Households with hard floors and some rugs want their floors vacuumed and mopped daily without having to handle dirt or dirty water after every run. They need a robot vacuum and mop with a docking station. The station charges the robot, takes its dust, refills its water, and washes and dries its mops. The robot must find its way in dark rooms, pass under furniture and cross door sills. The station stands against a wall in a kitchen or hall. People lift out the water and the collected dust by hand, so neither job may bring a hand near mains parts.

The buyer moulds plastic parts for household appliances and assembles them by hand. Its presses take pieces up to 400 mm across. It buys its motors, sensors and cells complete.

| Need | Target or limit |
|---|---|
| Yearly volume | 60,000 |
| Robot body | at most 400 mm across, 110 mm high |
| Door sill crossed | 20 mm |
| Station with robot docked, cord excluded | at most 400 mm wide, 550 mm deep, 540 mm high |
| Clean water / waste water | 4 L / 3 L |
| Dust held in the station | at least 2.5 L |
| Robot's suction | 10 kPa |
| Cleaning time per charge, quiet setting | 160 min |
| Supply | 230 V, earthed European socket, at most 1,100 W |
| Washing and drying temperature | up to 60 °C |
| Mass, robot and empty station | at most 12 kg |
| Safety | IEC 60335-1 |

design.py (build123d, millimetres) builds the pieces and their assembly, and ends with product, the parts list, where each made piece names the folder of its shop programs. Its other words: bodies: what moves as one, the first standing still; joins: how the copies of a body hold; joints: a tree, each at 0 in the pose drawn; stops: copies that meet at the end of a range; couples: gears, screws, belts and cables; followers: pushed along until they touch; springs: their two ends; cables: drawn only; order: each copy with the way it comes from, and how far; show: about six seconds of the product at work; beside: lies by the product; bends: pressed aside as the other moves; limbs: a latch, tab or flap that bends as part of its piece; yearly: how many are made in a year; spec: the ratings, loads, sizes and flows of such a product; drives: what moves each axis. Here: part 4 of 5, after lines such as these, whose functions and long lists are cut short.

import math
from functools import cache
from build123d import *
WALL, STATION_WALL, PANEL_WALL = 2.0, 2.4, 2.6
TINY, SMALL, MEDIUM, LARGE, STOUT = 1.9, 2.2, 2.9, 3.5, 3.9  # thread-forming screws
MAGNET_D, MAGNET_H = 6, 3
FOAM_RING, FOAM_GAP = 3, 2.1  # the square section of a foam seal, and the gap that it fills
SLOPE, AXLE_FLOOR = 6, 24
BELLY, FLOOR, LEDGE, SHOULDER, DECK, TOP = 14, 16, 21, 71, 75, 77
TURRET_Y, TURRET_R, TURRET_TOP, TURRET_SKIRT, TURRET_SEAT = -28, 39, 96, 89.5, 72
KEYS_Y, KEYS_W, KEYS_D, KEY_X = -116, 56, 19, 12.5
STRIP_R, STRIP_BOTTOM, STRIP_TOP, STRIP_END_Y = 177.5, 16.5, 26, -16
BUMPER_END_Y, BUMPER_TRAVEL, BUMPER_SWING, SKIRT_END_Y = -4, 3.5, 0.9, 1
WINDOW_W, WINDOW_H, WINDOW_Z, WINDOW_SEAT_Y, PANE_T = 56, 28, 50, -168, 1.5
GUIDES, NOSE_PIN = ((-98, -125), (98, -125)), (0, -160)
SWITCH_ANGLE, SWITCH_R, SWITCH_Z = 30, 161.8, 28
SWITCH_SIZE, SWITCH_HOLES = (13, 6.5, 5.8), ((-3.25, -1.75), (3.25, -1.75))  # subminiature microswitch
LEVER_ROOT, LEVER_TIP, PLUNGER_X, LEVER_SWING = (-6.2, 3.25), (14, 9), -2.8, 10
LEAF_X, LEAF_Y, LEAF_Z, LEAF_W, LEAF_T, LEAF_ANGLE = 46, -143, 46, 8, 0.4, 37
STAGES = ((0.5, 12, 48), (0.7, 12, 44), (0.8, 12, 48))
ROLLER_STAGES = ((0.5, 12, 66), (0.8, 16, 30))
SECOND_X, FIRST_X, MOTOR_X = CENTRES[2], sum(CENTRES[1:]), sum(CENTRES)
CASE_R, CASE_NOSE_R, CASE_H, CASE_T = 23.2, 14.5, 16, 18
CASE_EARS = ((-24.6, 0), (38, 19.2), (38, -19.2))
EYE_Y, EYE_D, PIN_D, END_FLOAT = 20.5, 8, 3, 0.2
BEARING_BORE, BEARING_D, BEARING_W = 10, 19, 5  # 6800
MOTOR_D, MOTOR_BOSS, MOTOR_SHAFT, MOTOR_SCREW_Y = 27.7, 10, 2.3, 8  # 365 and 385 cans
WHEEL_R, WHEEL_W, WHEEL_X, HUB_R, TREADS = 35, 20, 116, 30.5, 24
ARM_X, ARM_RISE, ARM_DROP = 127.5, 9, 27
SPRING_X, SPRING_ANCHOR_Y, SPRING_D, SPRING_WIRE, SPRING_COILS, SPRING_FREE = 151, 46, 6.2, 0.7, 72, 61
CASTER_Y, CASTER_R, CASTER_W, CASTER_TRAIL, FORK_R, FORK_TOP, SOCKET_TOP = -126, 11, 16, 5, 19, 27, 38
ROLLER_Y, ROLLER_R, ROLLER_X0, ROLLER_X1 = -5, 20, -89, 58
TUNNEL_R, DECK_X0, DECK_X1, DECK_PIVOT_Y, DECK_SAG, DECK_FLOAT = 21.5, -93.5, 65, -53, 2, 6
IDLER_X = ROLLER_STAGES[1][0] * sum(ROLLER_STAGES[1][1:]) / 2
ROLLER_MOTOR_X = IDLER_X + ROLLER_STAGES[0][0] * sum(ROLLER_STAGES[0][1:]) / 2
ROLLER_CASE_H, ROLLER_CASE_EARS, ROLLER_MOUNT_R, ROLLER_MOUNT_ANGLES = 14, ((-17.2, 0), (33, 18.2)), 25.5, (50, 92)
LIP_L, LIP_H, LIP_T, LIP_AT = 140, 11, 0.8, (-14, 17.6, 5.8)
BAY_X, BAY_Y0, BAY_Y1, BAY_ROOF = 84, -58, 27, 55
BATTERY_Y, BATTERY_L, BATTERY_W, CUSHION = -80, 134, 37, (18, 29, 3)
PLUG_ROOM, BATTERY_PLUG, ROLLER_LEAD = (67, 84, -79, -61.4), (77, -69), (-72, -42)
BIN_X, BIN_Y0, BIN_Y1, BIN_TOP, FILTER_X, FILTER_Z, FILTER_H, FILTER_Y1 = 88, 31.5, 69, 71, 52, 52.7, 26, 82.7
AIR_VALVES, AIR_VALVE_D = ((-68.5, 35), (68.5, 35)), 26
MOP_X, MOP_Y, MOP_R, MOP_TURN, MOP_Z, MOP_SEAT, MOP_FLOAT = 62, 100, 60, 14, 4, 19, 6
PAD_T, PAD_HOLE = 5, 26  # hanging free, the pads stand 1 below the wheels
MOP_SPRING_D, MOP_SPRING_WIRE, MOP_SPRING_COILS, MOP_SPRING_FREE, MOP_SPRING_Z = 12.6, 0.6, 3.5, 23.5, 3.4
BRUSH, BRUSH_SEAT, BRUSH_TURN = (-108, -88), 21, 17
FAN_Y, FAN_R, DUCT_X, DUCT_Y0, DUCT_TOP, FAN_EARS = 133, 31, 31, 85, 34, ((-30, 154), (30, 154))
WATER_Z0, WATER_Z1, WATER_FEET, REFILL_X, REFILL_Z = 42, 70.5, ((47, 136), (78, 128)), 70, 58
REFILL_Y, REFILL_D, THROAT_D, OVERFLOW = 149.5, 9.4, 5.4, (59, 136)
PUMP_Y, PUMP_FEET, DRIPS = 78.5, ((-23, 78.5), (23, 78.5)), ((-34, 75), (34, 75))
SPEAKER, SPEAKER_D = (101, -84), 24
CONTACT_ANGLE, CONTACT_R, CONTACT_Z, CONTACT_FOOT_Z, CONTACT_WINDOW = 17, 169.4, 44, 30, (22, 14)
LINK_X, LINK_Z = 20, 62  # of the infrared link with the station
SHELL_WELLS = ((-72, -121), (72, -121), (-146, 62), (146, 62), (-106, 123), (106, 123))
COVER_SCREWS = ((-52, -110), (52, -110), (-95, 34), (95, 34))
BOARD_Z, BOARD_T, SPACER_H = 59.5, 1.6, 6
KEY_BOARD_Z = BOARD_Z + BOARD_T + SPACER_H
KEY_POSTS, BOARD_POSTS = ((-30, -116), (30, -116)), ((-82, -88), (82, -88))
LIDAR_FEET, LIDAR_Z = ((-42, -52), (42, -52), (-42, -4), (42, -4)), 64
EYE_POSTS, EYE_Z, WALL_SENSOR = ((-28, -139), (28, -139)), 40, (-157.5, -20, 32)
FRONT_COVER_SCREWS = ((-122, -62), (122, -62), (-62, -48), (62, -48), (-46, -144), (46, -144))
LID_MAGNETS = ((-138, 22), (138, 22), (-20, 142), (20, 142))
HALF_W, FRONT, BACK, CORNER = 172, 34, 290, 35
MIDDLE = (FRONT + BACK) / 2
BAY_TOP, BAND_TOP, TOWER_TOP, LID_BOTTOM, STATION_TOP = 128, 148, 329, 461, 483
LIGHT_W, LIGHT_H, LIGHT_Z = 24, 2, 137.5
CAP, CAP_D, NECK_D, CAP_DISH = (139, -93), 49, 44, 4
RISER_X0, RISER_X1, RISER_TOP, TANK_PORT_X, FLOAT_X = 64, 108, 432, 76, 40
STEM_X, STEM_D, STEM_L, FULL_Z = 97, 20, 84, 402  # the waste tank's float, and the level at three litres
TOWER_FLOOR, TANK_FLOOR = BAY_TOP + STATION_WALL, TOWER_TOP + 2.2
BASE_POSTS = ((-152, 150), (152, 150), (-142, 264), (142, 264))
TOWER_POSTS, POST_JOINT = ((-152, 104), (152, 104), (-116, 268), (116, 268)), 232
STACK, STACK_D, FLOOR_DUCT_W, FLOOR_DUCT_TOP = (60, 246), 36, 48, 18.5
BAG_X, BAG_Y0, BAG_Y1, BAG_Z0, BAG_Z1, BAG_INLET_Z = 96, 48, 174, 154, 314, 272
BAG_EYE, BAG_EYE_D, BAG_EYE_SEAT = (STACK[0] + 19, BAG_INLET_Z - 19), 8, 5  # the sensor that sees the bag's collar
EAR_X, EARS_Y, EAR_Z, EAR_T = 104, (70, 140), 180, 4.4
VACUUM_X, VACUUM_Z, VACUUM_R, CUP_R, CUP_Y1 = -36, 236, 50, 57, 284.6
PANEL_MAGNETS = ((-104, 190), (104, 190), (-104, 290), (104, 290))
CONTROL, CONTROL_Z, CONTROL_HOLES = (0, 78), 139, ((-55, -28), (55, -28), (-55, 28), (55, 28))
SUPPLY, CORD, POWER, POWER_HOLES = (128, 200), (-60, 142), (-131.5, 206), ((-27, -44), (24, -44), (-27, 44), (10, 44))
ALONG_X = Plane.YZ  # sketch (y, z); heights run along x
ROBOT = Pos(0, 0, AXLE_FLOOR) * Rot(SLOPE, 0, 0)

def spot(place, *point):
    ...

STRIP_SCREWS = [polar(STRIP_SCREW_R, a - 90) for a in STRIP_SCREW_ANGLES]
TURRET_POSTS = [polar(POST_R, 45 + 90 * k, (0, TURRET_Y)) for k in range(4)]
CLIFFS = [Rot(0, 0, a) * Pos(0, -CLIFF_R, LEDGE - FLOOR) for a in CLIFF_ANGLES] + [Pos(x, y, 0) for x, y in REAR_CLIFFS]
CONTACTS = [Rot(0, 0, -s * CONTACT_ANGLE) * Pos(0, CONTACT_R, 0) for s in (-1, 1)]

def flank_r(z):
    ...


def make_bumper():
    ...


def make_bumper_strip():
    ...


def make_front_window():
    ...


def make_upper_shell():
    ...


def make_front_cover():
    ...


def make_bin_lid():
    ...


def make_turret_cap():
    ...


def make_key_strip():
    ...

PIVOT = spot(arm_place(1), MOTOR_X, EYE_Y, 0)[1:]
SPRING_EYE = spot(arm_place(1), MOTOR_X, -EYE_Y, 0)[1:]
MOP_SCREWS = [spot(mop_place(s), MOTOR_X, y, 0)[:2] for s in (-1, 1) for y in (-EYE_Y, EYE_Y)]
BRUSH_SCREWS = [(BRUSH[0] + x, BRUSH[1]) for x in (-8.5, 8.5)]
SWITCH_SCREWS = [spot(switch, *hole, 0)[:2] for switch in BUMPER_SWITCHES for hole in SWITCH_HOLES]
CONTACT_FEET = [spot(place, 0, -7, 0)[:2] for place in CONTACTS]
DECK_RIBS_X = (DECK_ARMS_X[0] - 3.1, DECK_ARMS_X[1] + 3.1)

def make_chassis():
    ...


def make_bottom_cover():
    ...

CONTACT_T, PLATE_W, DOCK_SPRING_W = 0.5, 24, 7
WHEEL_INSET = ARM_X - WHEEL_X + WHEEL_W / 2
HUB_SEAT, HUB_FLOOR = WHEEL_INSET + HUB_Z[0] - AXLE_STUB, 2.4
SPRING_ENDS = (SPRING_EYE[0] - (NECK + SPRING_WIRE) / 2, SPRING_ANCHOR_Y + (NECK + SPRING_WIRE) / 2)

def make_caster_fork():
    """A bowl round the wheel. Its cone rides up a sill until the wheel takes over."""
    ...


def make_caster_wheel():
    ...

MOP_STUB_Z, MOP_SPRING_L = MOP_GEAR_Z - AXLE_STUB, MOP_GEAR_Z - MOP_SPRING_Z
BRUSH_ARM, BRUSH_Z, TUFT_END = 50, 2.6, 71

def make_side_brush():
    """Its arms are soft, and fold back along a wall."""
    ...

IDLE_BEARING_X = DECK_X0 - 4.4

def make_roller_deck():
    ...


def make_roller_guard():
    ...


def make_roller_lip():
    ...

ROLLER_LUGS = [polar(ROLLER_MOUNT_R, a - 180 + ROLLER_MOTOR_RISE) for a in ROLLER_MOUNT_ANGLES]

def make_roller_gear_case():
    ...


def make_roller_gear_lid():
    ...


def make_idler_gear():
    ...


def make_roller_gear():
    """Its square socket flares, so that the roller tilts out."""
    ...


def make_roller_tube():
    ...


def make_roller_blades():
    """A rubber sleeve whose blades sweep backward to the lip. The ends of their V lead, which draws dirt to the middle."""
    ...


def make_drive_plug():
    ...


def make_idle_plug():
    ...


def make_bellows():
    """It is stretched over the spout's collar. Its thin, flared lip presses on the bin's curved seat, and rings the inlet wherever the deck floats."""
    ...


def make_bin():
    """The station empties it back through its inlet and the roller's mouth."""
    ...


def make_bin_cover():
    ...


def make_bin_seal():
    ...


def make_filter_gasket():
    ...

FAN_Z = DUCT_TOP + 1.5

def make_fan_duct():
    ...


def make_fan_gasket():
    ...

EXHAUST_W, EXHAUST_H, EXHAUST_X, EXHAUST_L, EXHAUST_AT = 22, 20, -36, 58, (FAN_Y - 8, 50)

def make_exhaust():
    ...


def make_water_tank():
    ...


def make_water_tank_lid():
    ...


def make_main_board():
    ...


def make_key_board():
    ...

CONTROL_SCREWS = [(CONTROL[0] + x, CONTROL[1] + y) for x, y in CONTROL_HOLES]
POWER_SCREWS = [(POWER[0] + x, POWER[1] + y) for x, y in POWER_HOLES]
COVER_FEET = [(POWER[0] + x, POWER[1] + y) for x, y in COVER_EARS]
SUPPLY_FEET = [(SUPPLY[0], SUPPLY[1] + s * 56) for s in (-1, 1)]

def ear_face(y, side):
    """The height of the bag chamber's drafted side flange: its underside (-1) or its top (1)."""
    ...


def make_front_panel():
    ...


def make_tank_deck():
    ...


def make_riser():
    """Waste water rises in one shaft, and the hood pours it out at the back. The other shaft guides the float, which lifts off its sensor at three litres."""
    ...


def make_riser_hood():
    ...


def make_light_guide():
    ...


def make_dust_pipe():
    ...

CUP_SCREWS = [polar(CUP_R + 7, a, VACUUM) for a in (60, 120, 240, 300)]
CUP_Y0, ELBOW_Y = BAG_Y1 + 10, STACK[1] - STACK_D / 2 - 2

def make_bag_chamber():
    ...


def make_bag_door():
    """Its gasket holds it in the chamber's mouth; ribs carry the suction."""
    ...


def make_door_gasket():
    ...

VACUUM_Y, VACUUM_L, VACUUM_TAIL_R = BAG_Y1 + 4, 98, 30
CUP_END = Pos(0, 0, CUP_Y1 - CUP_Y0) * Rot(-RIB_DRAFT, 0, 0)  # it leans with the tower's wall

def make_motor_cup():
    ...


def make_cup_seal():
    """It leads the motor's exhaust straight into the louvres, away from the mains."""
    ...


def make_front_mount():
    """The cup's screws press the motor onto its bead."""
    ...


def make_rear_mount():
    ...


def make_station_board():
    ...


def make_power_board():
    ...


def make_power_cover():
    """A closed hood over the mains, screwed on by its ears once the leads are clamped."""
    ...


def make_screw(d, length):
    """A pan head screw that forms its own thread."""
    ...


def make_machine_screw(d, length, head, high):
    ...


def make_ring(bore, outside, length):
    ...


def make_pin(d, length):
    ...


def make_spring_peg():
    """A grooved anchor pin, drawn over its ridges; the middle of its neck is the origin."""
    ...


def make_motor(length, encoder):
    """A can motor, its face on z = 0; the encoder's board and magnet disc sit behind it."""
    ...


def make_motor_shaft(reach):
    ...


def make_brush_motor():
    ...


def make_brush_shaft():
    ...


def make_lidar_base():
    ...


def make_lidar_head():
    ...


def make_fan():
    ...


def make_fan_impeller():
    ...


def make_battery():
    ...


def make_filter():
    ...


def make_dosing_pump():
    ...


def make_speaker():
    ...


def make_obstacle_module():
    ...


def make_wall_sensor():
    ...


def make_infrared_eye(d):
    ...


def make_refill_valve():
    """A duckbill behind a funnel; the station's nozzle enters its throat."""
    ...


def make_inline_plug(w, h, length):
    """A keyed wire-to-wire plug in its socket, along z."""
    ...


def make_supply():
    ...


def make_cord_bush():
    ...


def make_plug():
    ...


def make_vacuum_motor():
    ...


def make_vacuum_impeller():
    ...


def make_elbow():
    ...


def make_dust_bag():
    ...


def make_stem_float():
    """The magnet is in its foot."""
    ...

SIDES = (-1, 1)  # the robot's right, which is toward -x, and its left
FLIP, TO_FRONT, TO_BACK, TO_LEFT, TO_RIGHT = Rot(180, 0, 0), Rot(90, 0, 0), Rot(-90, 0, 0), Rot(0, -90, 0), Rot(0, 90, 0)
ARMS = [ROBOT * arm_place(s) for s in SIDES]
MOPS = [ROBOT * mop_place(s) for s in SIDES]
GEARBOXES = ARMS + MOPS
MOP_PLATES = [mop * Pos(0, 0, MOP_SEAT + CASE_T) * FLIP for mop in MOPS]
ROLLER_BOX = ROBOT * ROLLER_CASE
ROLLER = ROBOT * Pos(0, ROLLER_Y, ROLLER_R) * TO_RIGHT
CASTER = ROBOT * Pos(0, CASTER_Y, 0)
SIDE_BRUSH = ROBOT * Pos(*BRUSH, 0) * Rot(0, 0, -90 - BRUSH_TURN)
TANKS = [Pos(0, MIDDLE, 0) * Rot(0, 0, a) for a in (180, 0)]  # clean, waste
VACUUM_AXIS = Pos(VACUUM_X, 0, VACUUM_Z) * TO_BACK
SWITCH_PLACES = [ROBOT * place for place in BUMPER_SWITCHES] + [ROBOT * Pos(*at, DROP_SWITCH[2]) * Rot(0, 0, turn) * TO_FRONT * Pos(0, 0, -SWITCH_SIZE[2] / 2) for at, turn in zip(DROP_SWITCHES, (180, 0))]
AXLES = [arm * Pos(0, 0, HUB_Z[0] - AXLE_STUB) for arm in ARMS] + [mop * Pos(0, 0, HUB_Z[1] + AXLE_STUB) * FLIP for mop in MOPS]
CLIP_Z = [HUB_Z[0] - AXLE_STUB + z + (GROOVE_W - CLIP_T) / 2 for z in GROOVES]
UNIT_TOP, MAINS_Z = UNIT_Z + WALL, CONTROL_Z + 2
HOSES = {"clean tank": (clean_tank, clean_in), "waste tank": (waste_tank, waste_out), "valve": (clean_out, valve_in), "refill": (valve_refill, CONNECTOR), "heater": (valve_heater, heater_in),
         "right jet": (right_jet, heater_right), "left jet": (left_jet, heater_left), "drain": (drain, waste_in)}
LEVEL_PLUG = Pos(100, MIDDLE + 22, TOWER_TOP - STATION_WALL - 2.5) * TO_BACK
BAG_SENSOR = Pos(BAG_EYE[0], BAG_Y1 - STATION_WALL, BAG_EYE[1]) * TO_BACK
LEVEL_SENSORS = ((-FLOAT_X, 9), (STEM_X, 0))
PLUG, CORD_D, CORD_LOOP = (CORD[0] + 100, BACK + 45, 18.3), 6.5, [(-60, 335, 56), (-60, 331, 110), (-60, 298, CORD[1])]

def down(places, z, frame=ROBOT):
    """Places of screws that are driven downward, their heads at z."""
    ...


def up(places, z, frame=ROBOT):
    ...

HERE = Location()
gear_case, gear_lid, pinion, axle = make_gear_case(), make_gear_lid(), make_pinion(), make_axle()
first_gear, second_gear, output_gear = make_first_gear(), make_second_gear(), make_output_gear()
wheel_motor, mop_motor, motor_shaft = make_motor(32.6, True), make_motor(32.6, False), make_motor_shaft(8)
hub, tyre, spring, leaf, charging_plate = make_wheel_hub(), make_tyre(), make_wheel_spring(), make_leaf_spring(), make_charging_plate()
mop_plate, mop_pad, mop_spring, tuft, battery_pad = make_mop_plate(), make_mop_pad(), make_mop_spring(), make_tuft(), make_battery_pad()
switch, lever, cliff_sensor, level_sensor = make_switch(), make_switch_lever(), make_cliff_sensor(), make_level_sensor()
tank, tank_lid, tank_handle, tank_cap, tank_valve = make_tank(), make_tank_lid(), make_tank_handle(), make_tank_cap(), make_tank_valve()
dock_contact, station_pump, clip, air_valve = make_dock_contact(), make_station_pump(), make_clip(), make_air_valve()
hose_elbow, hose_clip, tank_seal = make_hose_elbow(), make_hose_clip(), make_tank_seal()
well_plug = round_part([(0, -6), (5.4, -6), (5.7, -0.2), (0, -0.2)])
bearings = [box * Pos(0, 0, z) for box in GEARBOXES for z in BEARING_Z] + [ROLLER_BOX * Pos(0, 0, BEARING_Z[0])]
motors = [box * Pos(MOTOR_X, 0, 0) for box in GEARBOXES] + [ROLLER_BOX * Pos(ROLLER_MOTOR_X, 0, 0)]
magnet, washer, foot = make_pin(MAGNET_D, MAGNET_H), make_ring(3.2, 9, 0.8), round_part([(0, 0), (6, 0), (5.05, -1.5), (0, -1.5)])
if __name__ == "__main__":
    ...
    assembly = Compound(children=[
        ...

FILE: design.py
        *[place * make_screw(LARGE, 13) for place in down(BASE_POSTS, TOWER_FLOOR, HERE)],  # Tower screw
        Pos(0, FRONT + STATION_WALL - 0.08, LIGHT_Z) * TO_FRONT * make_light_guide(),  # Light guide-1
        Pos(*CONTROL, CONTROL_Z) * make_station_board(),  # Station board-1
        *[place * make_screw(MEDIUM, 9.5) for place in down(CONTROL_SCREWS + POWER_SCREWS, CONTROL_Z + BOARD_T, HERE) + down(COVER_FEET, CONTROL_Z + WALL, HERE)],  # Station board screw
        Pos(*SUPPLY, MAINS_Z) * Rot(0, 0, 90) * make_supply(),  # Power supply-1
        *[place * make_screw(LARGE, 9.5) for place in down(SUPPLY_FEET, MAINS_Z + WALL, HERE)],  # Supply screw
        Pos(*POWER, CONTROL_Z) * make_power_board(),  # Power board-1
        Pos(*POWER, CONTROL_Z) * make_power_cover(),  # Power cover-1
        Pos(CORD[0], BACK + 0.22, CORD[1]) * TO_BACK * make_cord_bush(),  # Cord bush-1
        Pos(*PLUG) * TO_LEFT * Rot(0, 0, 90) * make_plug(),  # Mains plug-1
        HERE * make_bag_chamber(),  # Bag chamber-1
        *[Pos(s * EAR_X, y, ear_face(y - 3, 1)) * make_screw(LARGE, 13) for s in SIDES for y in EARS_Y],  # Chamber screw
        BAG_SENSOR * make_infrared_eye(BAG_EYE_D),  # Bag sensor-1
        Pos(*STACK, BAG_INLET_Z) * make_elbow(),  # Elbow-1
        Pos(*STACK, FLOOR_DUCT_TOP) * make_dust_pipe(),  # Dust pipe-1
        VACUUM_AXIS * Pos(0, 0, BAG_Y1) * make_front_mount(),  # Front motor mount-1
        VACUUM_AXIS * Pos(0, 0, VACUUM_Y) * make_vacuum_motor(),  # Emptying motor-1
        VACUUM_AXIS * Pos(0, 0, VACUUM_Y) * make_vacuum_impeller(),  # Emptying motor rotor-1
        VACUUM_AXIS * Pos(0, 0, CUP_Y1 - STATION_WALL) * FLIP * make_rear_mount(),  # Rear motor mount-1
        VACUUM_AXIS * Pos(0, 0, CUP_Y0) * make_motor_cup(),  # Motor cup-1
        VACUUM_AXIS * Pos(0, 0, CUP_Y0) * CUP_END * make_cup_seal(),  # Cup seal-1
        *[Pos(x, CUP_Y0 + STATION_WALL, z) * TO_BACK * make_screw(LARGE, 9.5) for x, z in CUP_SCREWS],  # Cup screw
        HERE * make_dust_bag(),  # Dust bag-1
        Pos(0, BAG_Y0 + FOAM_RING, 0) * TO_FRONT * make_door_gasket(),  # Door gasket-1
        HERE * make_bag_door(),  # Bag door-1
        HERE * make_front_panel(),  # Front panel-1
        *[Pos(x, BAG_Y0, z) * turn * magnet for turn in (TO_BACK, TO_FRONT) for x, z in PANEL_MAGNETS],  # Panel magnet
        HERE * make_tank_deck(),  # Tank deck-1
        *[place * make_screw(LARGE, 13) for place in down(TOWER_POSTS, POST_JOINT + WALL, HERE)],  # Deck screw
        *[place * well_plug for place in down(TOWER_POSTS, TOWER_TOP, HERE)],  # Well plug
        LEVEL_PLUG * make_inline_plug(10, 5, 16),  # Level plug-1
        *[Pos(x, MIDDLE + y, TOWER_TOP - STATION_WALL) * level_sensor for x, y in LEVEL_SENSORS],  # Level sensor
        *[place * tank for place in TANKS],  # Tank
        *[place * Pos(TANK_PORT_X, 0, TOWER_TOP) * tank_valve for place in TANKS],  # Tank valve
        TANKS[0] * Pos(FLOAT_X, 0, TANK_FLOOR) * make_ring(8.3, 24, 10),  # Float-1
        TANKS[0] * Pos(FLOAT_X, 0, TANK_FLOOR + 26) * make_ring(3.2, 12, 0.8),  # Float washer-1
        TANKS[0] * Pos(FLOAT_X, 0, TANK_FLOOR + 26.8) * make_screw(MEDIUM, 6.5),  # Float screw-1
        TANKS[1] * Pos(STEM_X, 0, TANK_FLOOR) * make_stem_float(),  # Stem float-1
        TANKS[1] * make_riser(),  # Riser-1
        TANKS[1] * make_riser_hood(),  # Riser hood-1
        *[place * tank_lid for place in TANKS],  # Tank lid
        *[place * Pos(0, 0, LID_BOTTOM + 0.5) * tank_seal for place in TANKS],  # Tank seal
        *[place * tank_handle for place in TANKS],  # Tank handle
        *[place * Pos(*CAP, STATION_TOP) * tank_cap for place in TANKS],  # Tank cap
        ROBOT * make_chassis(),  # Chassis-1
        *[box * gear_case for box in GEARBOXES],  # Gear case
        *[box * gear_lid for box in GEARBOXES],  # Gear case lid
        *[place * make_screw(SMALL, 9.5) for box in GEARBOXES for place in down(CASE_EARS, CASE_T, box)],  # Gear case screw
        *[place * wheel_motor for place in motors[:2]],  # Wheel motor
        *[place * motor_shaft for place in motors[:2]],  # Wheel motor shaft
        *[place * mop_motor for place in motors[2:4]],  # Mop motor
        *[place * motor_shaft for place in motors[2:4]],  # Mop motor shaft
        motors[4] * make_motor(37.8, False),  # Roller motor-1
        motors[4] * make_motor_shaft(13.4),  # Roller motor shaft-1
        *[place * Pos(0, s * MOTOR_SCREW_Y, WALL) * make_machine_screw(2.5, 5, 5, 2.1) for place in motors for s in SIDES],  # Motor screw
        *[place * Pos(0, 0, z) * pinion for place, z in zip(motors, (2.6, 2.6, 2.6, 2.6, 8.3))],  # Pinion
        *[box * Pos(x, 0, 1) * make_pin(PIN_D, 16) for box in GEARBOXES for x in (FIRST_X, SECOND_X)],  # Gear pin
        *[box * Pos(FIRST_X, 0, 0) * first_gear for box in GEARBOXES],  # First gear
        *[box * Pos(SECOND_X, 0, 0) * second_gear for box in GEARBOXES],  # Second gear
        *[box * output_gear for box in GEARBOXES],  # Output gear
        *[place * make_ring(13.4, BEARING_D, BEARING_W) for place in bearings],  # Bearing outer ring
        *[place * make_ring(BEARING_BORE, 12.9, BEARING_W) for place in bearings],  # Bearing inner ring
        *[place * axle for place in AXLES],  # Axle
        *[place * clip for place in [arm * Pos(0, 0, z) for arm in ARMS for z in CLIP_Z] + [mop * Pos(0, 0, CLIP_Z[0]) for mop in MOPS]],  # Axle clip
        *[arm * Pos(0, 0, -WHEEL_INSET) * hub for arm in ARMS],  # Wheel hub
        *[arm * Pos(0, 0, -WHEEL_INSET) * tyre for arm in ARMS],  # Tyre
        *[place * Pos(0, 0, -HUB_FLOOR) * FLIP * make_machine_screw(3, 8, 5.6, 2.4) for place in AXLES[:2]],  # Hub screw
        *[arm * Pos(MOTOR_X, s * EYE_Y, -3.5) * make_pin(PIN_D, 26) for s, arm in zip(SIDES, ARMS)],  # Arm pivot
        *[ROBOT * Pos(s * SPRING_X, y, SPRING_EYE[1]) * Rot(0, 90 * s, 0) * make_spring_peg() for y in (SPRING_EYE[0], SPRING_ANCHOR_Y) for s in SIDES],  # Spring peg
        *[ROBOT * Pos(s * SPRING_X, SPRING_ENDS[0], SPRING_EYE[1]) * TO_BACK * Rot(0, 0, 90) * spring for s in SIDES],  # Wheel spring
        *[place * make_screw(STOUT, 16) for place in up(MOP_SCREWS, MOP_SEAT - WALL)],  # Mop drive screw
        *[place * mop_plate for place in MOP_PLATES],  # Mop plate
        *[place * Pos(0, 0, MOP_Z - PAD_T) * mop_pad for place in MOP_PLATES],  # Mop pad
        *[place * Pos(0, 0, MOP_SPRING_Z) * mop_spring for place in MOP_PLATES],  # Mop spring
        *[place * Pos(0, 0, MOP_STUB_Z - WALL) * FLIP * make_machine_screw(3, 8, 5.6, 2.4) for place in MOP_PLATES],  # Mop screw
        CASTER * make_caster_fork(),  # Caster fork-1
        CASTER * Pos(0, -CASTER_TRAIL, CASTER_R) * TO_RIGHT * make_caster_wheel(),  # Caster wheel-1
        CASTER * Pos(-13, -CASTER_TRAIL, CASTER_R) * TO_RIGHT * make_pin(PIN_D, 26),  # Caster axle-1
        CASTER * Pos(0, 0, SOCKET_TOP + 0.3) * washer,  # Caster washer-1
        CASTER * Pos(0, 0, SOCKET_TOP + 1.1) * make_screw(MEDIUM, 9.5),  # Caster screw-1
        ROBOT * make_roller_deck(),  # Roller deck-1
        ROBOT * make_roller_guard(),  # Roller guard-1
        ROBOT * Pos(*LIP_AT) * TO_BACK * make_roller_lip(),  # Roller lip-1
        ROBOT * make_bellows(),  # Bellows-1
        ROLLER_BOX * make_roller_gear_case(),  # Roller gear case-1
        ROLLER_BOX * make_roller_gear_lid(),  # Roller gear lid-1
        *[place * make_screw(SMALL, 9.5) for place in down(ROLLER_CASE_EARS, ROLLER_CASE_H + WALL, ROLLER_BOX)],  # Roller lid screw
        *[place * make_screw(MEDIUM, 22) for place in down(ROLLER_LUGS, ROLLER_CASE_H, ROLLER_BOX)],  # Roller case screw
        ROLLER_BOX * Pos(IDLER_X, 0, 1) * make_pin(PIN_D, 14),  # Idler pin-1
        ROLLER_BOX * Pos(IDLER_X, 0, 0) * make_idler_gear(),  # Idler gear-1
        ROLLER_BOX * make_roller_gear(),  # Roller gear-1
        ROLLER * Pos(0, 0, ROLLER_X0) * make_roller_tube(),  # Roller tube-1
        ROLLER * Pos(0, 0, ROLLER_X0) * make_roller_blades(),  # Roller blades-1
        ROLLER_BOX * Pos(0, 0, ROLLER_X1 - DECK_X1) * make_drive_plug(),  # Drive plug-1
        ROLLER * Pos(0, 0, ROLLER_X0) * FLIP * make_idle_plug(),  # Idle plug-1
        ROLLER * Pos(0, 0, IDLE_BEARING_X) * make_ring(7.3, 11, 5),  # Idle bearing outer ring-1
        ROLLER * Pos(0, 0, IDLE_BEARING_X) * make_ring(5, 6.9, 5),  # Idle bearing inner ring-1
        ROBOT * Pos(*BRUSH, BRUSH_SEAT) * make_brush_motor(),  # Side brush motor-1
        SIDE_BRUSH * Pos(0, 0, BRUSH_SEAT) * make_brush_shaft(),  # Side brush motor shaft-1
        *[place * make_machine_screw(3, 6, 5.6, 2.4) for place in up(BRUSH_SCREWS, BRUSH_SEAT - WALL)],  # Brush motor screw
        SIDE_BRUSH * make_side_brush(),  # Side brush-1
        *[SIDE_BRUSH * Rot(0, 0, 120 * k) * tuft for k in range(3)],  # Tuft
        SIDE_BRUSH * Pos(0, 0, BRUSH_Z + 5.4) * FLIP * make_machine_screw(2, 6, 4, 1.6),  # Brush screw-1
        ROBOT * Pos(0, BATTERY_Y, FLOOR + BATTERY_W / 2) * make_battery(),  # Battery-1
        ROBOT * Pos(*BATTERY_PLUG, BELLY + 12) * Rot(0, 0, 90) * make_inline_plug(12, 8, 20),  # Battery plug-1
        *[ROBOT * Pos(s * 36, BATTERY_Y, BAY_ROOF - 3) * battery_pad for s in SIDES],  # Battery pad
        *[ROBOT * place * cliff_sensor for place in CLIFFS],  # Cliff sensor
        ROBOT * make_bottom_cover(),  # Bottom cover-1
        *[place * make_screw(MEDIUM, 9.5) for place in up(COVER_SCREWS, BELLY - WALL)],  # Bottom cover screw
        ROBOT * make_fan_duct(),  # Fan duct-1
        ROBOT * Pos(0, FAN_Y, DUCT_TOP) * make_fan_gasket(),  # Fan gasket-1
        ROBOT * Pos(0, FAN_Y, 0) * make_fan(),  # Fan-1
        ROBOT * Pos(0, FAN_Y, 0) * make_fan_impeller(),  # Fan impeller-1
        *[place * make_screw(MEDIUM, 9.5) for place in up(FAN_EARS, BELLY) + down(FAN_EARS, FAN_Z + WALL)],  # Fan screw
        ROBOT * Location(ALONG_X) * Pos(*EXHAUST_AT, EXHAUST_X - EXHAUST_L) * make_exhaust(),  # Exhaust-1
        ROBOT * Pos(0, DUCT_Y0 + 0.45, 0) * TO_FRONT * make_filter_gasket(),  # Filter gasket-1
        ROBOT * make_water_tank(),  # Water tank-1
        ROBOT * make_water_tank_lid(),  # Water tank lid-1
        ROBOT * Pos(REFILL_X, REFILL_Y, REFILL_Z) * TO_FRONT * make_refill_valve(),  # Refill valve-1
        *[place * make_screw(MEDIUM, 9.5) for place in up(WATER_FEET, WATER_Z0 - 8 - WALL)],  # Water tank screw
        ROBOT * Pos(0, PUMP_Y, 0) * make_dosing_pump(),  # Dosing pump-1
        *[place * make_screw(SMALL, 6.5) for place in down(PUMP_FEET, FLOOR + 8.2)],  # Pump screw
        ROBOT * Pos(*SPEAKER, FLOOR) * FLIP * make_speaker(),  # Speaker-1
        *[ROBOT * place * Pos(0, 0, CONTACT_FOOT_Z) * charging_plate for place in CONTACTS],  # Charging plate
        *[place * make_screw(MEDIUM, 6.5) for place in down(CONTACT_FEET, CONTACT_FOOT_Z + CONTACT_T)],  # Charging plate screw
        *[place * switch for place in SWITCH_PLACES[:2]],  # Bumper switch
        *[place * lever for place in SWITCH_PLACES[:2]],  # Bumper switch lever
        *[place * switch for place in SWITCH_PLACES[2:]],  # Drop switch
        *[place * lever for place in SWITCH_PLACES[2:]],  # Drop switch lever

        *[place * make_screw(TINY, 13) for place in down(SWITCH_SCREWS, SWITCH_Z + SWITCH_SIZE[2])],  # Switch screw
        *[ROBOT * Pos(0, 0, LEAF_Z) * Rot(0, turn, 0) * leaf for turn in (180, 0)],  # Leaf spring
        *[ROBOT * Pos(s * LEAF_X, LEAF_Y - LEAF_T, LEAF_Z) * TO_FRONT * make_screw(SMALL, 6.5) for s in SIDES],  # Leaf screw
        ROBOT * make_obstacle_module(),  # Obstacle module-1
        ROBOT * make_wall_sensor(),  # Wall sensor-1
        *[place * make_screw(MEDIUM, 9.5) for place in down(EYE_POSTS, EYE_Z + WALL) + down([WALL_SENSOR[:2]], WALL_SENSOR[2] + WALL)],  # Sensor screw
        ROBOT * Pos(0, 0, BOARD_Z) * make_main_board(),  # Main board-1
        *[place * make_screw(MEDIUM, 9.5) for place in down(BOARD_POSTS, BOARD_Z + BOARD_T)],  # Main board screw
        *[place * make_ring(3.2, 6, SPACER_H) for place in down(KEY_POSTS, BOARD_Z + BOARD_T)],  # Board spacer
        ROBOT * Pos(0, KEYS_Y, KEY_BOARD_Z) * make_key_board(),  # Key board-1
        *[place * make_screw(MEDIUM, 16) for place in down(KEY_POSTS, KEY_BOARD_Z + BOARD_T)],  # Key board screw
        ROBOT * Pos(0, TURRET_Y, 0) * make_lidar_base(),  # Lidar-1
        ROBOT * Pos(0, TURRET_Y, 0) * Rot(0, 0, 25) * make_lidar_head(),  # Lidar head-1
        *[place * make_screw(MEDIUM, 9.5) for place in down(LIDAR_FEET, LIDAR_Z + 1.6)],  # Lidar screw
        ROBOT * make_upper_shell(),  # Upper shell-1
        *[place * make_screw(MEDIUM, 9.5) for place in up(SHELL_WELLS, DECK - 2 * WALL - 9)],  # Shell screw
        ROBOT * Pos(-LINK_X, flank_r(LINK_Z) - 0.3, LINK_Z) * TO_FRONT * make_infrared_eye(8),  # Dock receiver-1
        ROBOT * Pos(LINK_X, flank_r(LINK_Z) - 0.3, LINK_Z) * TO_FRONT * make_infrared_eye(8),  # Dock emitter-1
        ROBOT * Pos(0, TURRET_Y, 0) * make_turret_cap(),  # Turret cap-1
        *[place * make_screw(SMALL, 9.5) for place in up(TURRET_POSTS, TURRET_SEAT - WALL)],  # Turret screw
        ROBOT * Pos(0, KEYS_Y, 0) * make_key_strip(),  # Key strip-1
        ROBOT * make_front_cover(),  # Front cover-1
        *[place * make_screw(SMALL, 6.5) for place in up(FRONT_COVER_SCREWS, DECK - 8)],  # Front cover screw
        ROBOT * make_bumper_strip(),  # Bumper strip-1
        *[place * washer for place in down(GUIDES, LEDGE + 0.3)],  # Guide washer
        *[place * make_screw(SMALL, 6.5) for place in down(GUIDES, LEDGE + 1.1)],  # Guide screw
        ROBOT * make_bumper(),  # Bumper-1
        ROBOT * Pos(0, WINDOW_SEAT_Y, WINDOW_Z) * TO_FRONT * make_front_window(),  # Front window-1
        *[place * make_screw(SMALL, 16) for place in up(STRIP_SCREWS, STRIP_BOTTOM)],  # Strip screw
        ROBOT * make_bin(),  # Bin-1
        ROBOT * make_bin_cover(),  # Bin cover-1
        *[ROBOT * Pos(x, BIN_Y1, z) * TO_FRONT * air_valve for x, z in AIR_VALVES],  # Air valve
        ROBOT * Pos(0, BIN_Y1, 0) * TO_FRONT * make_bin_seal(),  # Bin seal-1
        ROBOT * make_filter(),  # Filter-1
        ROBOT * make_bin_lid(),  # Bin lid-1
        *[place * magnet for z in (DECK - 2 * MAGNET_H, DECK - MAGNET_H) for place in down(LID_MAGNETS, z)],  # Lid magnet
    ])


# ---------------------------------------------------------------- the product
def each(name, *numbers):
    return [f"{name}-{n}" for n in numbers]


def copies(name, count, first=1):
    return each(name, *range(first, first + count))


def way(place, *direction):
    return [round(a - b, 6) for a, b in zip(spot(place, *direction), spot(place, 0, 0, 0))]


def made(folder, material, finish, **more):
    return {"folder": folder, "material": material, "finish": finish, **more}


def bought(name, finish, material, grams, **more):
    return {"bought": name, "finish": finish, "material": material, "grams": grams, **more}


def tapped(d, pitch, places, z0, z1):
    return [{"male": False, "d": d, "pitch": pitch, "from": [x, y, z0], "to": [x, y, z1]} for x, y in places]


def put(what, source, travel=60, **more):
    return {"put": [what] if isinstance(what, str) else what, "from": list(source), "travel": travel, **more}


def clipped(hose, k):
    """The step that slides the clip onto the first (0) or last (1) end of a hose."""
    return [put(f"Hose clip-{2 * list(HOSES).index(hose) + k + 1}", way(HOSES[hose][k], 0, 0, 1), 12)]


def hinge(name, on, place, **more):
    return {"name": name, "type": "hinge", "on": on, "moves": name, "at": spot(place, 0, 0, 0), "axis": way(place, 0, 0, 1), **more}


WHITE, GREY, DARK, BLACK, SMOKED = "#f4f4f4 plastic", "#b9babc plastic", "#38383a plastic", "black plastic", "#2a2a2c clear"
MOTOR_THREADS = tapped(2.5, 0.45, [(0, -MOTOR_SCREW_Y), (0, MOTOR_SCREW_Y)], 0, -3.5)
WHEEL_MOTOR = "brushed DC motor 365, 14.4 V, 4800 rpm, 8 W, with knurled shaft, magnetic encoder and suppression capacitors"
MOP_MOTOR = "brushed DC motor 365, 14.4 V, 10500 rpm, 8 W, with knurled shaft, Hall encoder and suppression capacitors"
ROLLER_MOTOR = "brushed DC motor 385, 14.4 V, 14000 rpm, 15 W, with knurled shaft and suppression capacitors"
BRUSH_MOTOR = "gear motor 25 mm, 14.4 V, 50:1, 180 rpm, 0.04 N m, with suppression capacitors"
LIDAR = "lidar scanner 360 degrees, 6 m, turned by its own DC motor 5 V 1.5 W, with optical encoder"
FAN = "brushless motor with blower 14.4 V 35 W, 10 kPa, 30000 rpm, with driver and Hall encoder"
VACUUM_MOTOR = "vacuum motor 230 V 800 W, 20 kPa, with thermal cut-out and suppression capacitor"
SWITCH, SWITCHES = "subminiature microswitch with long hinged lever and flying leads, 13 x 6, 1 A", ("Bumper", "Drop")
SCREWS = {"1.9x13": ["Switch"], "2.2x6.5": ["Guide", "Pump", "Leaf", "Front cover"], "2.2x9.5": ["Gear case", "Roller lid", "Turret"], "2.2x16": ["Strip"],
          "2.9x6.5": ["Float", "Charging plate"], "2.9x9.5": ["Lidar", "Dock contact", "Station board", "Caster", "Bottom cover", "Fan", "Water tank", "Sensor", "Main board", "Shell"],
          "2.9x16": ["Key board"], "2.9x22": ["Roller case"], "3.5x9.5": ["Liner", "Unit", "Supply", "Cup"], "3.5x13": ["Tower", "Deck", "Chamber"], "3.9x16": ["Mop drive"]}
MADE = {  # material, finish: pieces
    ("ABS", WHITE): ["Front panel", "Tank lid", "Tank handle", "Bumper", "Upper shell", "Front cover", "Bin lid", "Bottom cover"],
    ("ABS V0", WHITE): ["Base", "Tower"], ("ABS V0", DARK): ["Tank deck", "Power cover"], ("ABS V0", GREY): ["Bag chamber", "Bag door"], ("PC-ABS", WHITE): ["Chassis"], ("PC-ABS", "#e4e4e6 plastic"): ["Turret cap"],
    ("ABS", "#d6d6d8 plastic"): ["Ramp"], ("ABS V0", "#77787a plastic"): ["Bay liner"], ("ABS", GREY): ["Floor duct", "Wash tray", "Wheel hub", "Mop plate", "Roller deck", "Roller guard", "Drive plug", "Idle plug"],
    ("ABS", DARK): ["Bumper strip", "Riser", "Riser hood", "Fan duct"], ("ABS", SMOKED): ["Tank"], ("ABS", "clear"): ["Bin", "Bin cover", "Water tank", "Water tank lid"],
    ("PC", SMOKED): ["Light guide"], ("PA6-GF30 V0", BLACK): ["Motor cup"], ("PA6-GF30", DARK): ["Gear case", "Gear case lid", "Roller gear case", "Roller gear lid"],
    ("acetal (POM)", "#f2efe6 plastic"): ["First gear", "Output gear", "Roller gear"], ("PA6", "#e6dcc0 plastic"): ["Second gear", "Idler gear"], ("PA6", BLACK): ["Caster fork"], ("TPU", "black rubber"): ["Side brush"],
    ("acetal (POM)", DARK): ["Caster wheel"], ("rubber NR", "black rubber"): ["Tyre"], ("rubber EPDM", "black rubber"): ["Front motor mount", "Rear motor mount"], ("rubber NR", "#e8622c rubber"): ["Roller blades"],
    ("silicone", "#c4c4c6 rubber"): ["Tank cap", "Refill nozzle", "Bellows"], ("silicone", "#e6e6e8 rubber"): ["Key strip"],
    ("PC", "#1c1c1e plastic"): ["Front window"], ("foam", "black foam"): ["Door gasket", "Fan gasket", "Filter gasket", "Port seal", "Bin seal", "Tank seal", "Cup seal", "Battery pad"], ("rubber EPDM", "#55555a rubber"): ["Roller lip", "Dock seal"], ("felt", "#a9a9b0 felt"): ["Mop pad"],
    ("PVC", GREY): ["Dust pipe", "Exhaust"], ("ABS", BLACK): ["Roller tube"], ("free-cutting steel 11SMnPb30", "zinc steel"): ["Axle"], ("brass C360", "brass"): ["Pinion"],
    ("spring steel", "zinc steel"): ["Wheel spring"], ("stainless steel 304", "stainless steel"): ["Mop spring"], ("brass C260", "nickel"): ["Charging plate"], ("FR4", "#1f7a3a plastic"): ["Main board", "Key board", "Station board", "Power board"],
}
pieces = {name: made(name.lower().replace(" ", "_"), *kind) for kind, names in MADE.items() for name in names}
pieces |= {f"{name} screw": {"bought": f"TAPPING {size}"} for size, names in SCREWS.items() for name in names}
pieces |= {
    "Leaf spring": made("leaf_spring", "stainless spring steel 301", "stainless steel", flexible=True),
    "Dock contact": made("dock_contact", "phosphor bronze", "nickel", flexible=True),
    # The machine screws are bought with a locking patch, and the float's screw in stainless steel
    "Motor screw": {"bought": "ISO7045 M2.5x5"}, "Brush motor screw": {"bought": "ISO7045 M3x6"}, "Brush screw": {"bought": "ISO7045 M2x6"}, "Hub screw": {"bought": "ISO7045 M3x8"}, "Mop screw": {"bought": "ISO7045 M3x8"},
    "Gear pin": {"bought": "ISO2338 3x16"}, "Idler pin": {"bought": "ISO2338 3x14"}, "Axle clip": {"bought": "DIN6799 5"},
    "Arm pivot": bought("grooved pin ISO 8745 3 x 26", "zinc steel", "steel", 1.4), "Caster axle": bought("grooved pin ISO 8745 3 x 26", "zinc steel", "steel", 1.4),
    "Bearing outer ring": {"bought": "BEARING 6800"}, "Bearing inner ring": {"bought": "BEARING 6800"}, "Idle bearing outer ring": {"bought": "BEARING 685"}, "Idle bearing inner ring": {"bought": "BEARING 685"},
    "Panel magnet": {"bought": "MAGNET 6x3"}, "Lid magnet": {"bought": "MAGNET 6x3"}, "Foot": {"bought": "FOOT 12x1.5"},
    "Spring peg": bought("grooved spring anchor pin with neck, 3 x 16", "zinc steel", "steel", 1),
    "Caster washer": bought("large washer M3, 9 x 0.8", "zinc steel", "steel", 0.35), "Guide washer": bought("large washer M3, 9 x 0.8", "zinc steel", "steel", 0.35),
    "Float washer": bought("nylon washer 3.2 x 12 x 0.8", WHITE, "PA6", 0.1), "Board spacer": bought("nylon spacer 3.2 x 6 x 6", WHITE, "PA6", 0.1),
    "Wheel motor": bought(WHEEL_MOTOR, "zinc steel", "steel", 62, threads=MOTOR_THREADS), "Wheel motor shaft": bought(WHEEL_MOTOR, "steel", "steel", 0.35),
    "Mop motor": bought(MOP_MOTOR, "zinc steel", "steel", 58, threads=MOTOR_THREADS), "Mop motor shaft": bought(MOP_MOTOR, "steel", "steel", 0.35),
    "Roller motor": bought(ROLLER_MOTOR, "zinc steel", "steel", 75, threads=MOTOR_THREADS), "Roller motor shaft": bought(ROLLER_MOTOR, "steel", "steel", 0.53),
    "Side brush motor": bought(BRUSH_MOTOR, "zinc steel", "steel", 55, threads=tapped(3, 0.5, [(-8.5, 0), (8.5, 0)], 0, 5)),
    "Side brush motor shaft": bought(BRUSH_MOTOR, "steel", "steel", 1.3, threads=tapped(2, 0.4, [(0, 0)], -11.4, -5.4)),
    "Tuft": bought("tuft of nylon bristles 0.15 x 32", "#8a8a8c plastic", "PA6", 0.2),
    "Lidar": bought(LIDAR, BLACK, "ABS", 115), "Lidar head": bought(LIDAR, "#111113 plastic", "ABS", 65),
    "Fan": bought(FAN, BLACK, "PBT-GF30", 135), "Fan impeller": bought(FAN, GREY, "PBT-GF30", 25),
    "Emptying motor": bought(VACUUM_MOTOR, "zinc steel", "steel", 720), "Emptying motor rotor": bought(VACUUM_MOTOR, "aluminium", "aluminium", 260),
    "Battery": bought("lithium-ion battery pack 14.4 V 5.2 Ah, 8 x 18650, with protection board, thermistor and a lead with a keyed plug", "#2a6fd0 plastic", "PVC", 400),
    "Battery plug": bought("keyed wire-to-wire plug and socket, 3 poles, 10 A", WHITE, "PA6", 2), "Level plug": bought("keyed wire-to-wire plug and socket, 4 poles", WHITE, "PA6", 1),
    "Filter": bought("pleated HEPA filter 104 x 26 x 8", WHITE, "felt", 9), "Dust bag": bought("nonwoven dust bag 3 L with card collar", "#ece8dc fabric", "fabric", 30),
    "Dosing pump": bought("micro peristaltic pump 5 V 0.5 W, two outlets", WHITE, "ABS", 16), "Speaker": bought("voice speaker 24 mm, 8 ohm, 1 W", "zinc steel", "steel", 4),
    **{f"{name} switch": bought(SWITCH, BLACK, "PBT-GF30", 0.7) for name in SWITCHES},
    **{f"{name} switch lever": bought(SWITCH, "stainless steel", "stainless spring steel 301", 0.15) for name in SWITCHES},
    "Cliff sensor": bought("infrared cliff sensor 3.3 V, clip-in", BLACK, "PC", 2), "Wall sensor": bought("infrared wall distance sensor 3.3 V", "#1c1c1e plastic", "PC", 6),
    "Obstacle module": bought("line laser obstacle sensor with camera, 5 V 1 W", BLACK, "PC", 18),
    "Dock receiver": bought("infrared docking receiver 3.3 V", BLACK, "PC", 1), "Beacon": bought("infrared docking beacon 5 V", BLACK, "PC", 1),
    "Dock emitter": bought("infrared emitter 3.3 V, with driver", BLACK, "PC", 1), "Station receiver": bought("infrared receiver 3.3 V", BLACK, "PC", 1),
    "Air valve": bought("silicone umbrella valve 26 mm, opens at 11 kPa", "#c4c4c6 rubber", "silicone", 0.7), "Basin sensor": bought("capacitive water level sensor 3.3 V, self-adhesive", BLACK, "ABS", 2),
    "Bag sensor": bought("sealed infrared reflective sensor 3.3 V, range 5 mm, with keyed socket", BLACK, "PC", 1),
    "Refill valve": bought("silicone duckbill valve 9 mm, with funnel", "#c4c4c6 rubber", "silicone", 0.6), "Tank valve": bought("silicone slit valve 12 mm, self-closing", DARK, "silicone", 1),
    "Float": bought("ring float with magnet 24 x 10", DARK, "PP", 3), "Stem float": bought("hollow stem float with magnet 20 x 84", DARK, "PP", 4.5),
    "Level sensor": bought("reed level sensor", BLACK, "ABS", 1), "Station pump": bought("diaphragm water pump 24 V 6 W, with anti-siphon valve and suppression capacitors", WHITE, "ABS", 95),
    "Diverter valve": bought("three-way solenoid valve 24 V 3 W", BLACK, "PBT-GF30", 60),
    "Water heater": bought("flow heater 230 V 300 W with thermistor, thermostat and thermal fuse", "aluminium", "aluminium", 160),
    "Dryer": bought("blower 24 V 3 W with PTC heater 24 V 30 W, thermostat and thermal fuse", BLACK, "PBT-GF30", 90),
    "Power supply": bought("enclosed power supply 230 V to 24 V, 75 W, fused", "aluminium", "aluminium", 250), "Cord bush": bought("strain relief bushing, hole 11.1, round cord 6.6", BLACK, "PA6", 1),
    "Mains plug": bought("earthed mains cord 1.5 m with moulded Schuko plug, 230 V 10 A", WHITE, "PVC", 130), "Hose elbow": bought("PVC elbow, socket 7 mm, barb for 5 mm hose", GREY, "PVC", 1),
    "Hose connector": bought("straight barbed connector for 5 mm hose", WHITE, "PP", 0.3), "Hose clip": bought("spring band hose clip 8 mm", "stainless steel", "stainless spring steel 301", 0.7),
    "Well plug": bought("tapered silicone plug 11 mm", DARK, "silicone", 0.6),
    "Elbow": bought("PVC elbow with sockets, 36 mm", GREY, "PVC", 45),
}

UP, DOWN, AHEAD, ASTERN = way(ROBOT, 0, 0, 1), way(ROBOT, 0, 0, -1), way(ROBOT, 0, -1, 0), way(ROBOT, 0, 1, 0)
X, NOT_X, Y, NOT_Y, Z, NOT_Z = (1, 0, 0), (-1, 0, 0), (0, 1, 0), (0, -1, 0), (0, 0, 1), (0, 0, -1)
DRIVES = ("right wheel", "left wheel", "right mop", "left mop")
bodies, joints, couples, joins, gearbox_groups = {"station": ["Base-1"], "robot": []}, [], [], [], []
for k, (name, box) in enumerate(zip(DRIVES, GEARBOXES), 1):
    wheel, n, lid_side, motor_side = k <= 2, (k - 1) % 2 + 1, way(box, 0, 0, 1), way(box, 0, 0, -1)
    motor = "Wheel motor" if wheel else "Mop motor"
    carrier = f"{name} arm" if wheel else "robot"
    case, lid, output, second, first, axle_copy, pinion_copy = (f"{piece}-{k}" for piece in ("Gear case", "Gear case lid", "Output gear", "Second gear", "First gear", "Axle", "Pinion"))
    outer, inner, pins = copies("Bearing outer ring", 2, 2 * k - 1), copies("Bearing inner ring", 2, 2 * k - 1), copies("Gear pin", 2, 2 * k - 1)
    clips = copies("Axle clip", 2, 2 * k - 1) if wheel else [f"Axle clip-{k + 2}"]  # the pins and bearings are shut in between case and lid
    bodies.setdefault(carrier, []).extend([case, lid, f"{motor}-{n}", *outer, *pins, *copies("Gear case screw", 3, 3 * k - 2), *copies("Motor screw", 2, 2 * k - 1)] + [f"Spring peg-{n}"] * wheel)
    bodies[name] = [output, *inner] + ([axle_copy, *clips, f"Wheel hub-{n}", f"Tyre-{n}", f"Hub screw-{n}"] if wheel else [f"Mop spring-{n}"])
    bodies |= {f"{name} second gear": [second], f"{name} first gear": [first], f"{name} rotor": [f"{motor} shaft-{n}", pinion_copy]}
    if wheel:
        pivot = ROBOT * Pos(SIDES[n - 1] * (ARM_X + CASE_T / 2), *PIVOT) * TO_LEFT
        joints.append(hinge(carrier, "robot", pivot, range=[0, ARM_DROP], lifted=True))
    joints += [hinge(name, carrier, box * Pos(0, 0, 8)), hinge(f"{name} second gear", carrier, box * Pos(SECOND_X, 0, 8)), hinge(f"{name} first gear", carrier, box * Pos(FIRST_X, 0, 8)), hinge(f"{name} rotor", carrier, box * Pos(MOTOR_X, 0, 0))]
    if not wheel:
        bodies[f"{name} float"] = [axle_copy, *clips, f"Mop plate-{n}", f"Mop pad-{n}", f"Mop screw-{n}"]
        joints.append({"name": f"{name} float", "type": "slide", "on": name, "moves": f"{name} float", "at": spot(box, 0, 0, 8), "axis": motor_side, "range": [0, MOP_FLOAT]})
    chain = [(name, output), (f"{name} second gear", second), (f"{name} first gear", first), (f"{name} rotor", pinion_copy)]
    couples += [{"follows": b, "drive": a, "ratio": -stage[2] / stage[1], "between": [small, large]} for (a, large), (b, small), stage in zip(chain, chain[1:], STAGES[::-1])]
    joins += [[pinion_copy, f"{motor} shaft-{n}", "press"], [outer[0], case, "press"], [outer[1], lid, "press"], *[[ring, output, "press"] for ring in inner], *[[ring, axle_copy, "snap"] for ring in clips]]
    joins += [[f"Tyre-{n}", f"Wheel hub-{n}", "press"], [f"Spring peg-{n}", case, "press"], [f"Spring peg-{n + 2}", "Chassis-1", "press"], [f"Arm pivot-{n}", "Chassis-1", "press"]] if wheel else [
        [f"Mop pad-{n}", f"Mop plate-{n}", "glue"]]  # the pad clings to hook tape that is glued on the plate
    steps = [{"put": [case]}, put([f"{motor}-{n}", f"{motor} shaft-{n}"], motor_side, 20), put(copies("Motor screw", 2, 2 * k - 1), lid_side, 25), put(pinion_copy, lid_side, 20), put([outer[0], inner[0]], lid_side, 25),
             put(pins, lid_side, 25), put(output, lid_side, 25), put(first, lid_side, 25), put(second, lid_side, 25), put([outer[1], inner[1]], lid_side, 15), put(lid, lid_side, 15),
             put(copies("Gear case screw", 3, 3 * k - 2), lid_side, 15), put(axle_copy, lid_side, 45), *[put(ring, way(box, -1, 0, 0), 15) for ring in clips]]
    if wheel:
        steps += [put(f"Wheel hub-{n}", motor_side, 25), put(f"Hub screw-{n}", motor_side, 20), put(f"Tyre-{n}", motor_side, 30), put(f"Spring peg-{n}", lid_side, 30)]
    gearbox_groups.append({"group": f"{name} drive", "steps": steps})

bodies["robot"] += ["Chassis-1", *copies("Arm pivot", 2), *copies("Spring peg", 2, 3), *copies("Wheel spring", 2), *copies("Mop drive screw", 4), "Side brush motor-1", *copies("Brush motor screw", 2), "Battery-1", "Battery plug-1", *copies("Battery pad", 2),
                    *copies("Cliff sensor", 6), "Bottom cover-1", *copies("Bottom cover screw", 4), "Fan duct-1", "Fan gasket-1", "Fan-1", *copies("Fan screw", 4), "Exhaust-1", "Filter gasket-1",
                    "Water tank-1", "Water tank lid-1", "Refill valve-1", *copies("Water tank screw", 2), "Dosing pump-1", *copies("Pump screw", 2), "Speaker-1", *copies("Charging plate", 2),
                    *copies("Charging plate screw", 2), *copies("Bumper switch", 2), *copies("Drop switch", 2),
                    *copies("Switch screw", 4), *copies("Leaf spring", 2), *copies("Leaf screw", 2), "Obstacle module-1",
                    "Wall sensor-1", *copies("Sensor screw", 3), "Main board-1", *copies("Main board screw", 2), *copies("Board spacer", 2), "Key board-1", *copies("Key board screw", 2), "Lidar-1",
                    *copies("Lidar screw", 4), "Upper shell-1", *copies("Shell screw", 6), "Dock receiver-1", "Dock emitter-1", "Turret cap-1", *copies("Turret screw", 4), "Key strip-1", "Front cover-1",
                    *copies("Front cover screw", 6), "Bin-1", "Bin cover-1", *copies("Air valve", 2), "Bin seal-1", "Filter-1", "Bin lid-1", *copies("Lid magnet", 8)]
bodies |= {
    "bumper": ["Bumper-1", "Bumper strip-1", "Front window-1", *copies("Strip screw", 4), *copies("Guide washer", 2), *copies("Guide screw", 2)],
    "caster": ["Caster fork-1", "Caster axle-1", "Caster washer-1", "Caster screw-1"], "caster wheel": ["Caster wheel-1"],
    "roller deck": ["Roller deck-1", "Roller guard-1", "Roller lip-1", "Bellows-1", "Roller gear case-1", "Roller gear lid-1", *copies("Roller lid screw", 2), *copies("Roller case screw", 2), "Idler pin-1", "Roller motor-1",
                    *each("Motor screw", 9, 10), "Bearing outer ring-9", "Idle bearing outer ring-1"],
    "roller": ["Roller tube-1", "Roller blades-1", "Drive plug-1", "Idle plug-1", "Roller gear-1", "Bearing inner ring-9", "Idle bearing inner ring-1"],
    "roller idler": ["Idler gear-1"], "roller rotor": ["Roller motor shaft-1", "Pinion-5"],
    "side brush": ["Side brush motor shaft-1", "Side brush-1", *copies("Tuft", 3), "Brush screw-1"],
    "lidar": ["Lidar head-1"], "fan": ["Fan impeller-1"], "emptying fan": ["Emptying motor rotor-1"], "float": ["Float-1"], "waste float": ["Stem float-1"],
}
STEM_RISE = round(RISER_TOP - WALL - TANK_FLOOR - STEM_L, 1)
RUN_OUT = 420  # from the dock to where the robot stands level on the floor
joints = [{"name": "travel", "type": "turn-slide", "on": "station", "moves": "robot", "at": spot(ROBOT, 0, 0, WHEEL_R), "axis": [0, -RUN_OUT, -AXLE_FLOOR], "about": X,
           "range": {"slide": [0, RUN_OUT], "turn": [-SLOPE, 0]}, "loose": True, "after": {f"{name} float": MOP_FLOAT for name in DRIVES[2:]}}] + joints + [
    {"name": "bumper", "type": "turn-slide", "on": "robot", "moves": "bumper", "at": spot(ROBOT, *NOSE_PIN, LEDGE - 1), "axis": ASTERN, "about": UP,
     "range": {"slide": [0, BUMPER_TRAVEL], "turn": [-BUMPER_SWING, BUMPER_SWING]}, "after": {"bumper.slide": BUMPER_TRAVEL / 2}},  # a knock on a flank swings that side back onto its switch
    hinge("caster", "robot", CASTER * Pos(0, 0, FORK_TOP + 5)), hinge("caster wheel", "caster", CASTER * Pos(0, -CASTER_TRAIL, CASTER_R) * TO_RIGHT),
    hinge("roller deck", "robot", ROBOT * Pos(DECK_RIBS_X[1], DECK_PIVOT_Y, ROLLER_R) * TO_RIGHT, range=[-DECK_SAG, DECK_FLOAT], holds_by="load", lifted=True),  # the floor carries it
    hinge("roller", "roller deck", ROLLER_BOX), hinge("roller idler", "roller deck", ROLLER_BOX * Pos(IDLER_X, 0, 7)), hinge("roller rotor", "roller deck", ROLLER_BOX * Pos(ROLLER_MOTOR_X, 0, 0)),
    hinge("side brush", "robot", SIDE_BRUSH * Pos(0, 0, BRUSH_SEAT)), hinge("lidar", "robot", ROBOT * Pos(0, TURRET_Y, LIDAR_Z)), hinge("fan", "robot", ROBOT * Pos(0, FAN_Y, FAN_Z + 25)),
    hinge("emptying fan", "station", VACUUM_AXIS * Pos(0, 0, VACUUM_Y + 60)),
    {"name": "float", "type": "slide", "on": "station", "moves": "float", "at": spot(TANKS[0], FLOAT_X, 0, TANK_FLOOR + 5), "axis": Z, "range": [0, 16], "holds_by": "load"},
    {"name": "waste float", "type": "slide", "on": "station", "moves": "waste float", "at": spot(TANKS[1], STEM_X, 0, TANK_FLOOR + 2), "axis": Z, "range": [0, STEM_RISE], "holds_by": "load"},
]
followers = []
for k, (side, bumper_switch, drop_switch) in enumerate(zip(("right", "left"), SWITCH_PLACES[:2], SWITCH_PLACES[2:]), 1):
    for kind, place, cam in (("Bumper", bumper_switch, "Bumper-1"), ("Drop", drop_switch, f"Wheel motor-{k}")):
        name = f"{side} {kind.lower()} switch"
        bodies[name] = [f"{kind} switch lever-{k}"]
        joints.append(hinge(name, "robot", place * Pos(*LEVER_ROOT, SWITCH_SIZE[2] / 2), range=[-LEVER_SWING, 0]))
        followers.append({"joint": name, "between": [*bodies[name], cam], "toward": 1})
couples += [{"follows": "roller idler", "drive": "roller", "ratio": -ROLLER_STAGES[1][2] / ROLLER_STAGES[1][1], "between": ["Idler gear-1", "Roller gear-1"]},
            {"follows": "roller rotor", "drive": "roller idler", "ratio": -ROLLER_STAGES[0][2] / ROLLER_STAGES[0][1], "between": ["Pinion-5", "Idler gear-1"]}]
joins += [
    *[[f, "Base-1", "glue"] for f in copies("Foot", 4)], ["Floor duct-1", "Base-1", "weld"], ["Port seal-1", "Floor duct-1", "glue"], ["Wash tray-1", "Bay liner-1", "rests"], ["Ramp-1", "Base-1", "rests"],
    ["Refill nozzle-1", "Bay liner-1", "press"], ["Hose connector-1", "Refill nozzle-1", "press"], *[[fitting, "Bay liner-1", "glue"] for fitting in (*copies("Hose elbow", 3), "Basin sensor-1", "Station receiver-1", "Dock seal-1")],
    *[[piece, "Tank deck-1", "glue"] for piece in (*copies("Hose elbow", 2, 4), "Level plug-1")], *[[f"Cliff sensor-{k}", "Chassis-1", "snap"] for k in range(1, 7)], ["Cup seal-1", "Motor cup-1", "glue"],
    ["Beacon-1", "Bay liner-1", "glue"], ["Light guide-1", "Tower-1", "glue"], ["Cord bush-1", "Tower-1", "snap"], ["Elbow-1", "Bag chamber-1", "glue"], ["Bag sensor-1", "Bag chamber-1", "glue"],
    ["Dust pipe-1", "Elbow-1", "glue"], ["Dust bag-1", "Bag chamber-1", "press"], ["Door gasket-1", "Bag door-1", "glue"], ["Door gasket-1", "Bag chamber-1", "press"],
    ["Rear motor mount-1", "Emptying motor-1", "press"],
    *[j for k in range(1, 5) for j in ([f"Panel magnet-{k}", "Bag chamber-1", "glue"], [f"Panel magnet-{k + 4}", "Front panel-1", "glue"], [f"Panel magnet-{k}", f"Panel magnet-{k + 4}", "magnet"],
                                       [f"Lid magnet-{k}", "Upper shell-1", "glue"], [f"Lid magnet-{k + 4}", "Bin lid-1", "glue"], [f"Lid magnet-{k}", f"Lid magnet-{k + 4}", "magnet"], [f"Well plug-{k}", "Tank deck-1", "press"])],
    *[j for k in (1, 2) for j in ([f"Level sensor-{k}", "Tank deck-1", "glue"], [f"Tank-{k}", "Tank deck-1", "rests"], [f"Tank valve-{k}", f"Tank-{k}", "press"], [f"Tank lid-{k}", f"Tank-{k}", "snap"], [f"Tank seal-{k}", f"Tank lid-{k}", "glue"], [f"Air valve-{k}", "Bin cover-1", "press"],
                                  [f"Tank handle-{k}", f"Tank lid-{k}", "weld"], [f"Tank cap-{k}", f"Tank lid-{k}", "press"], [f"Battery pad-{k}", "Chassis-1", "glue"], [f"Drop switch-{k}", "Chassis-1", "glue"])],
    ["Riser-1", "Tank-2", "weld"], ["Riser hood-1", "Riser-1", "weld"], ["Caster axle-1", "Caster fork-1", "press"], ["Roller guard-1", "Roller deck-1", "snap"], ["Bellows-1", "Roller deck-1", "press"],
    ["Roller lip-1", "Roller guard-1", "glue"], ["Bearing outer ring-9", "Roller gear case-1", "press"], ["Bearing inner ring-9", "Roller gear-1", "press"], ["Pinion-5", "Roller motor shaft-1", "press"],
    ["Roller blades-1", "Roller tube-1", "press"], ["Drive plug-1", "Roller tube-1", "glue"], ["Idle plug-1", "Roller tube-1", "glue"], ["Idle bearing inner ring-1", "Idle plug-1", "press"],
    *[[t, "Side brush-1", "glue"] for t in copies("Tuft", 3)], ["Fan gasket-1", "Fan duct-1", "glue"], ["Filter gasket-1", "Fan duct-1", "glue"], ["Fan duct-1", "Chassis-1", "glue"], ["Exhaust-1", "Fan-1", "glue"],
    ["Water tank lid-1", "Water tank-1", "weld"], ["Refill valve-1", "Water tank-1", "press"], ["Speaker-1", "Chassis-1", "glue"], ["Dock receiver-1", "Upper shell-1", "glue"], ["Dock emitter-1", "Upper shell-1", "glue"],
    ["Front window-1", "Bumper-1", "glue"], ["Bin seal-1", "Bin cover-1", "glue"], ["Bin seal-1", "Bin-1", "press"], ["Filter-1", "Bin cover-1", "press"], ["Bin-1", "Chassis-1", "rests"],
]
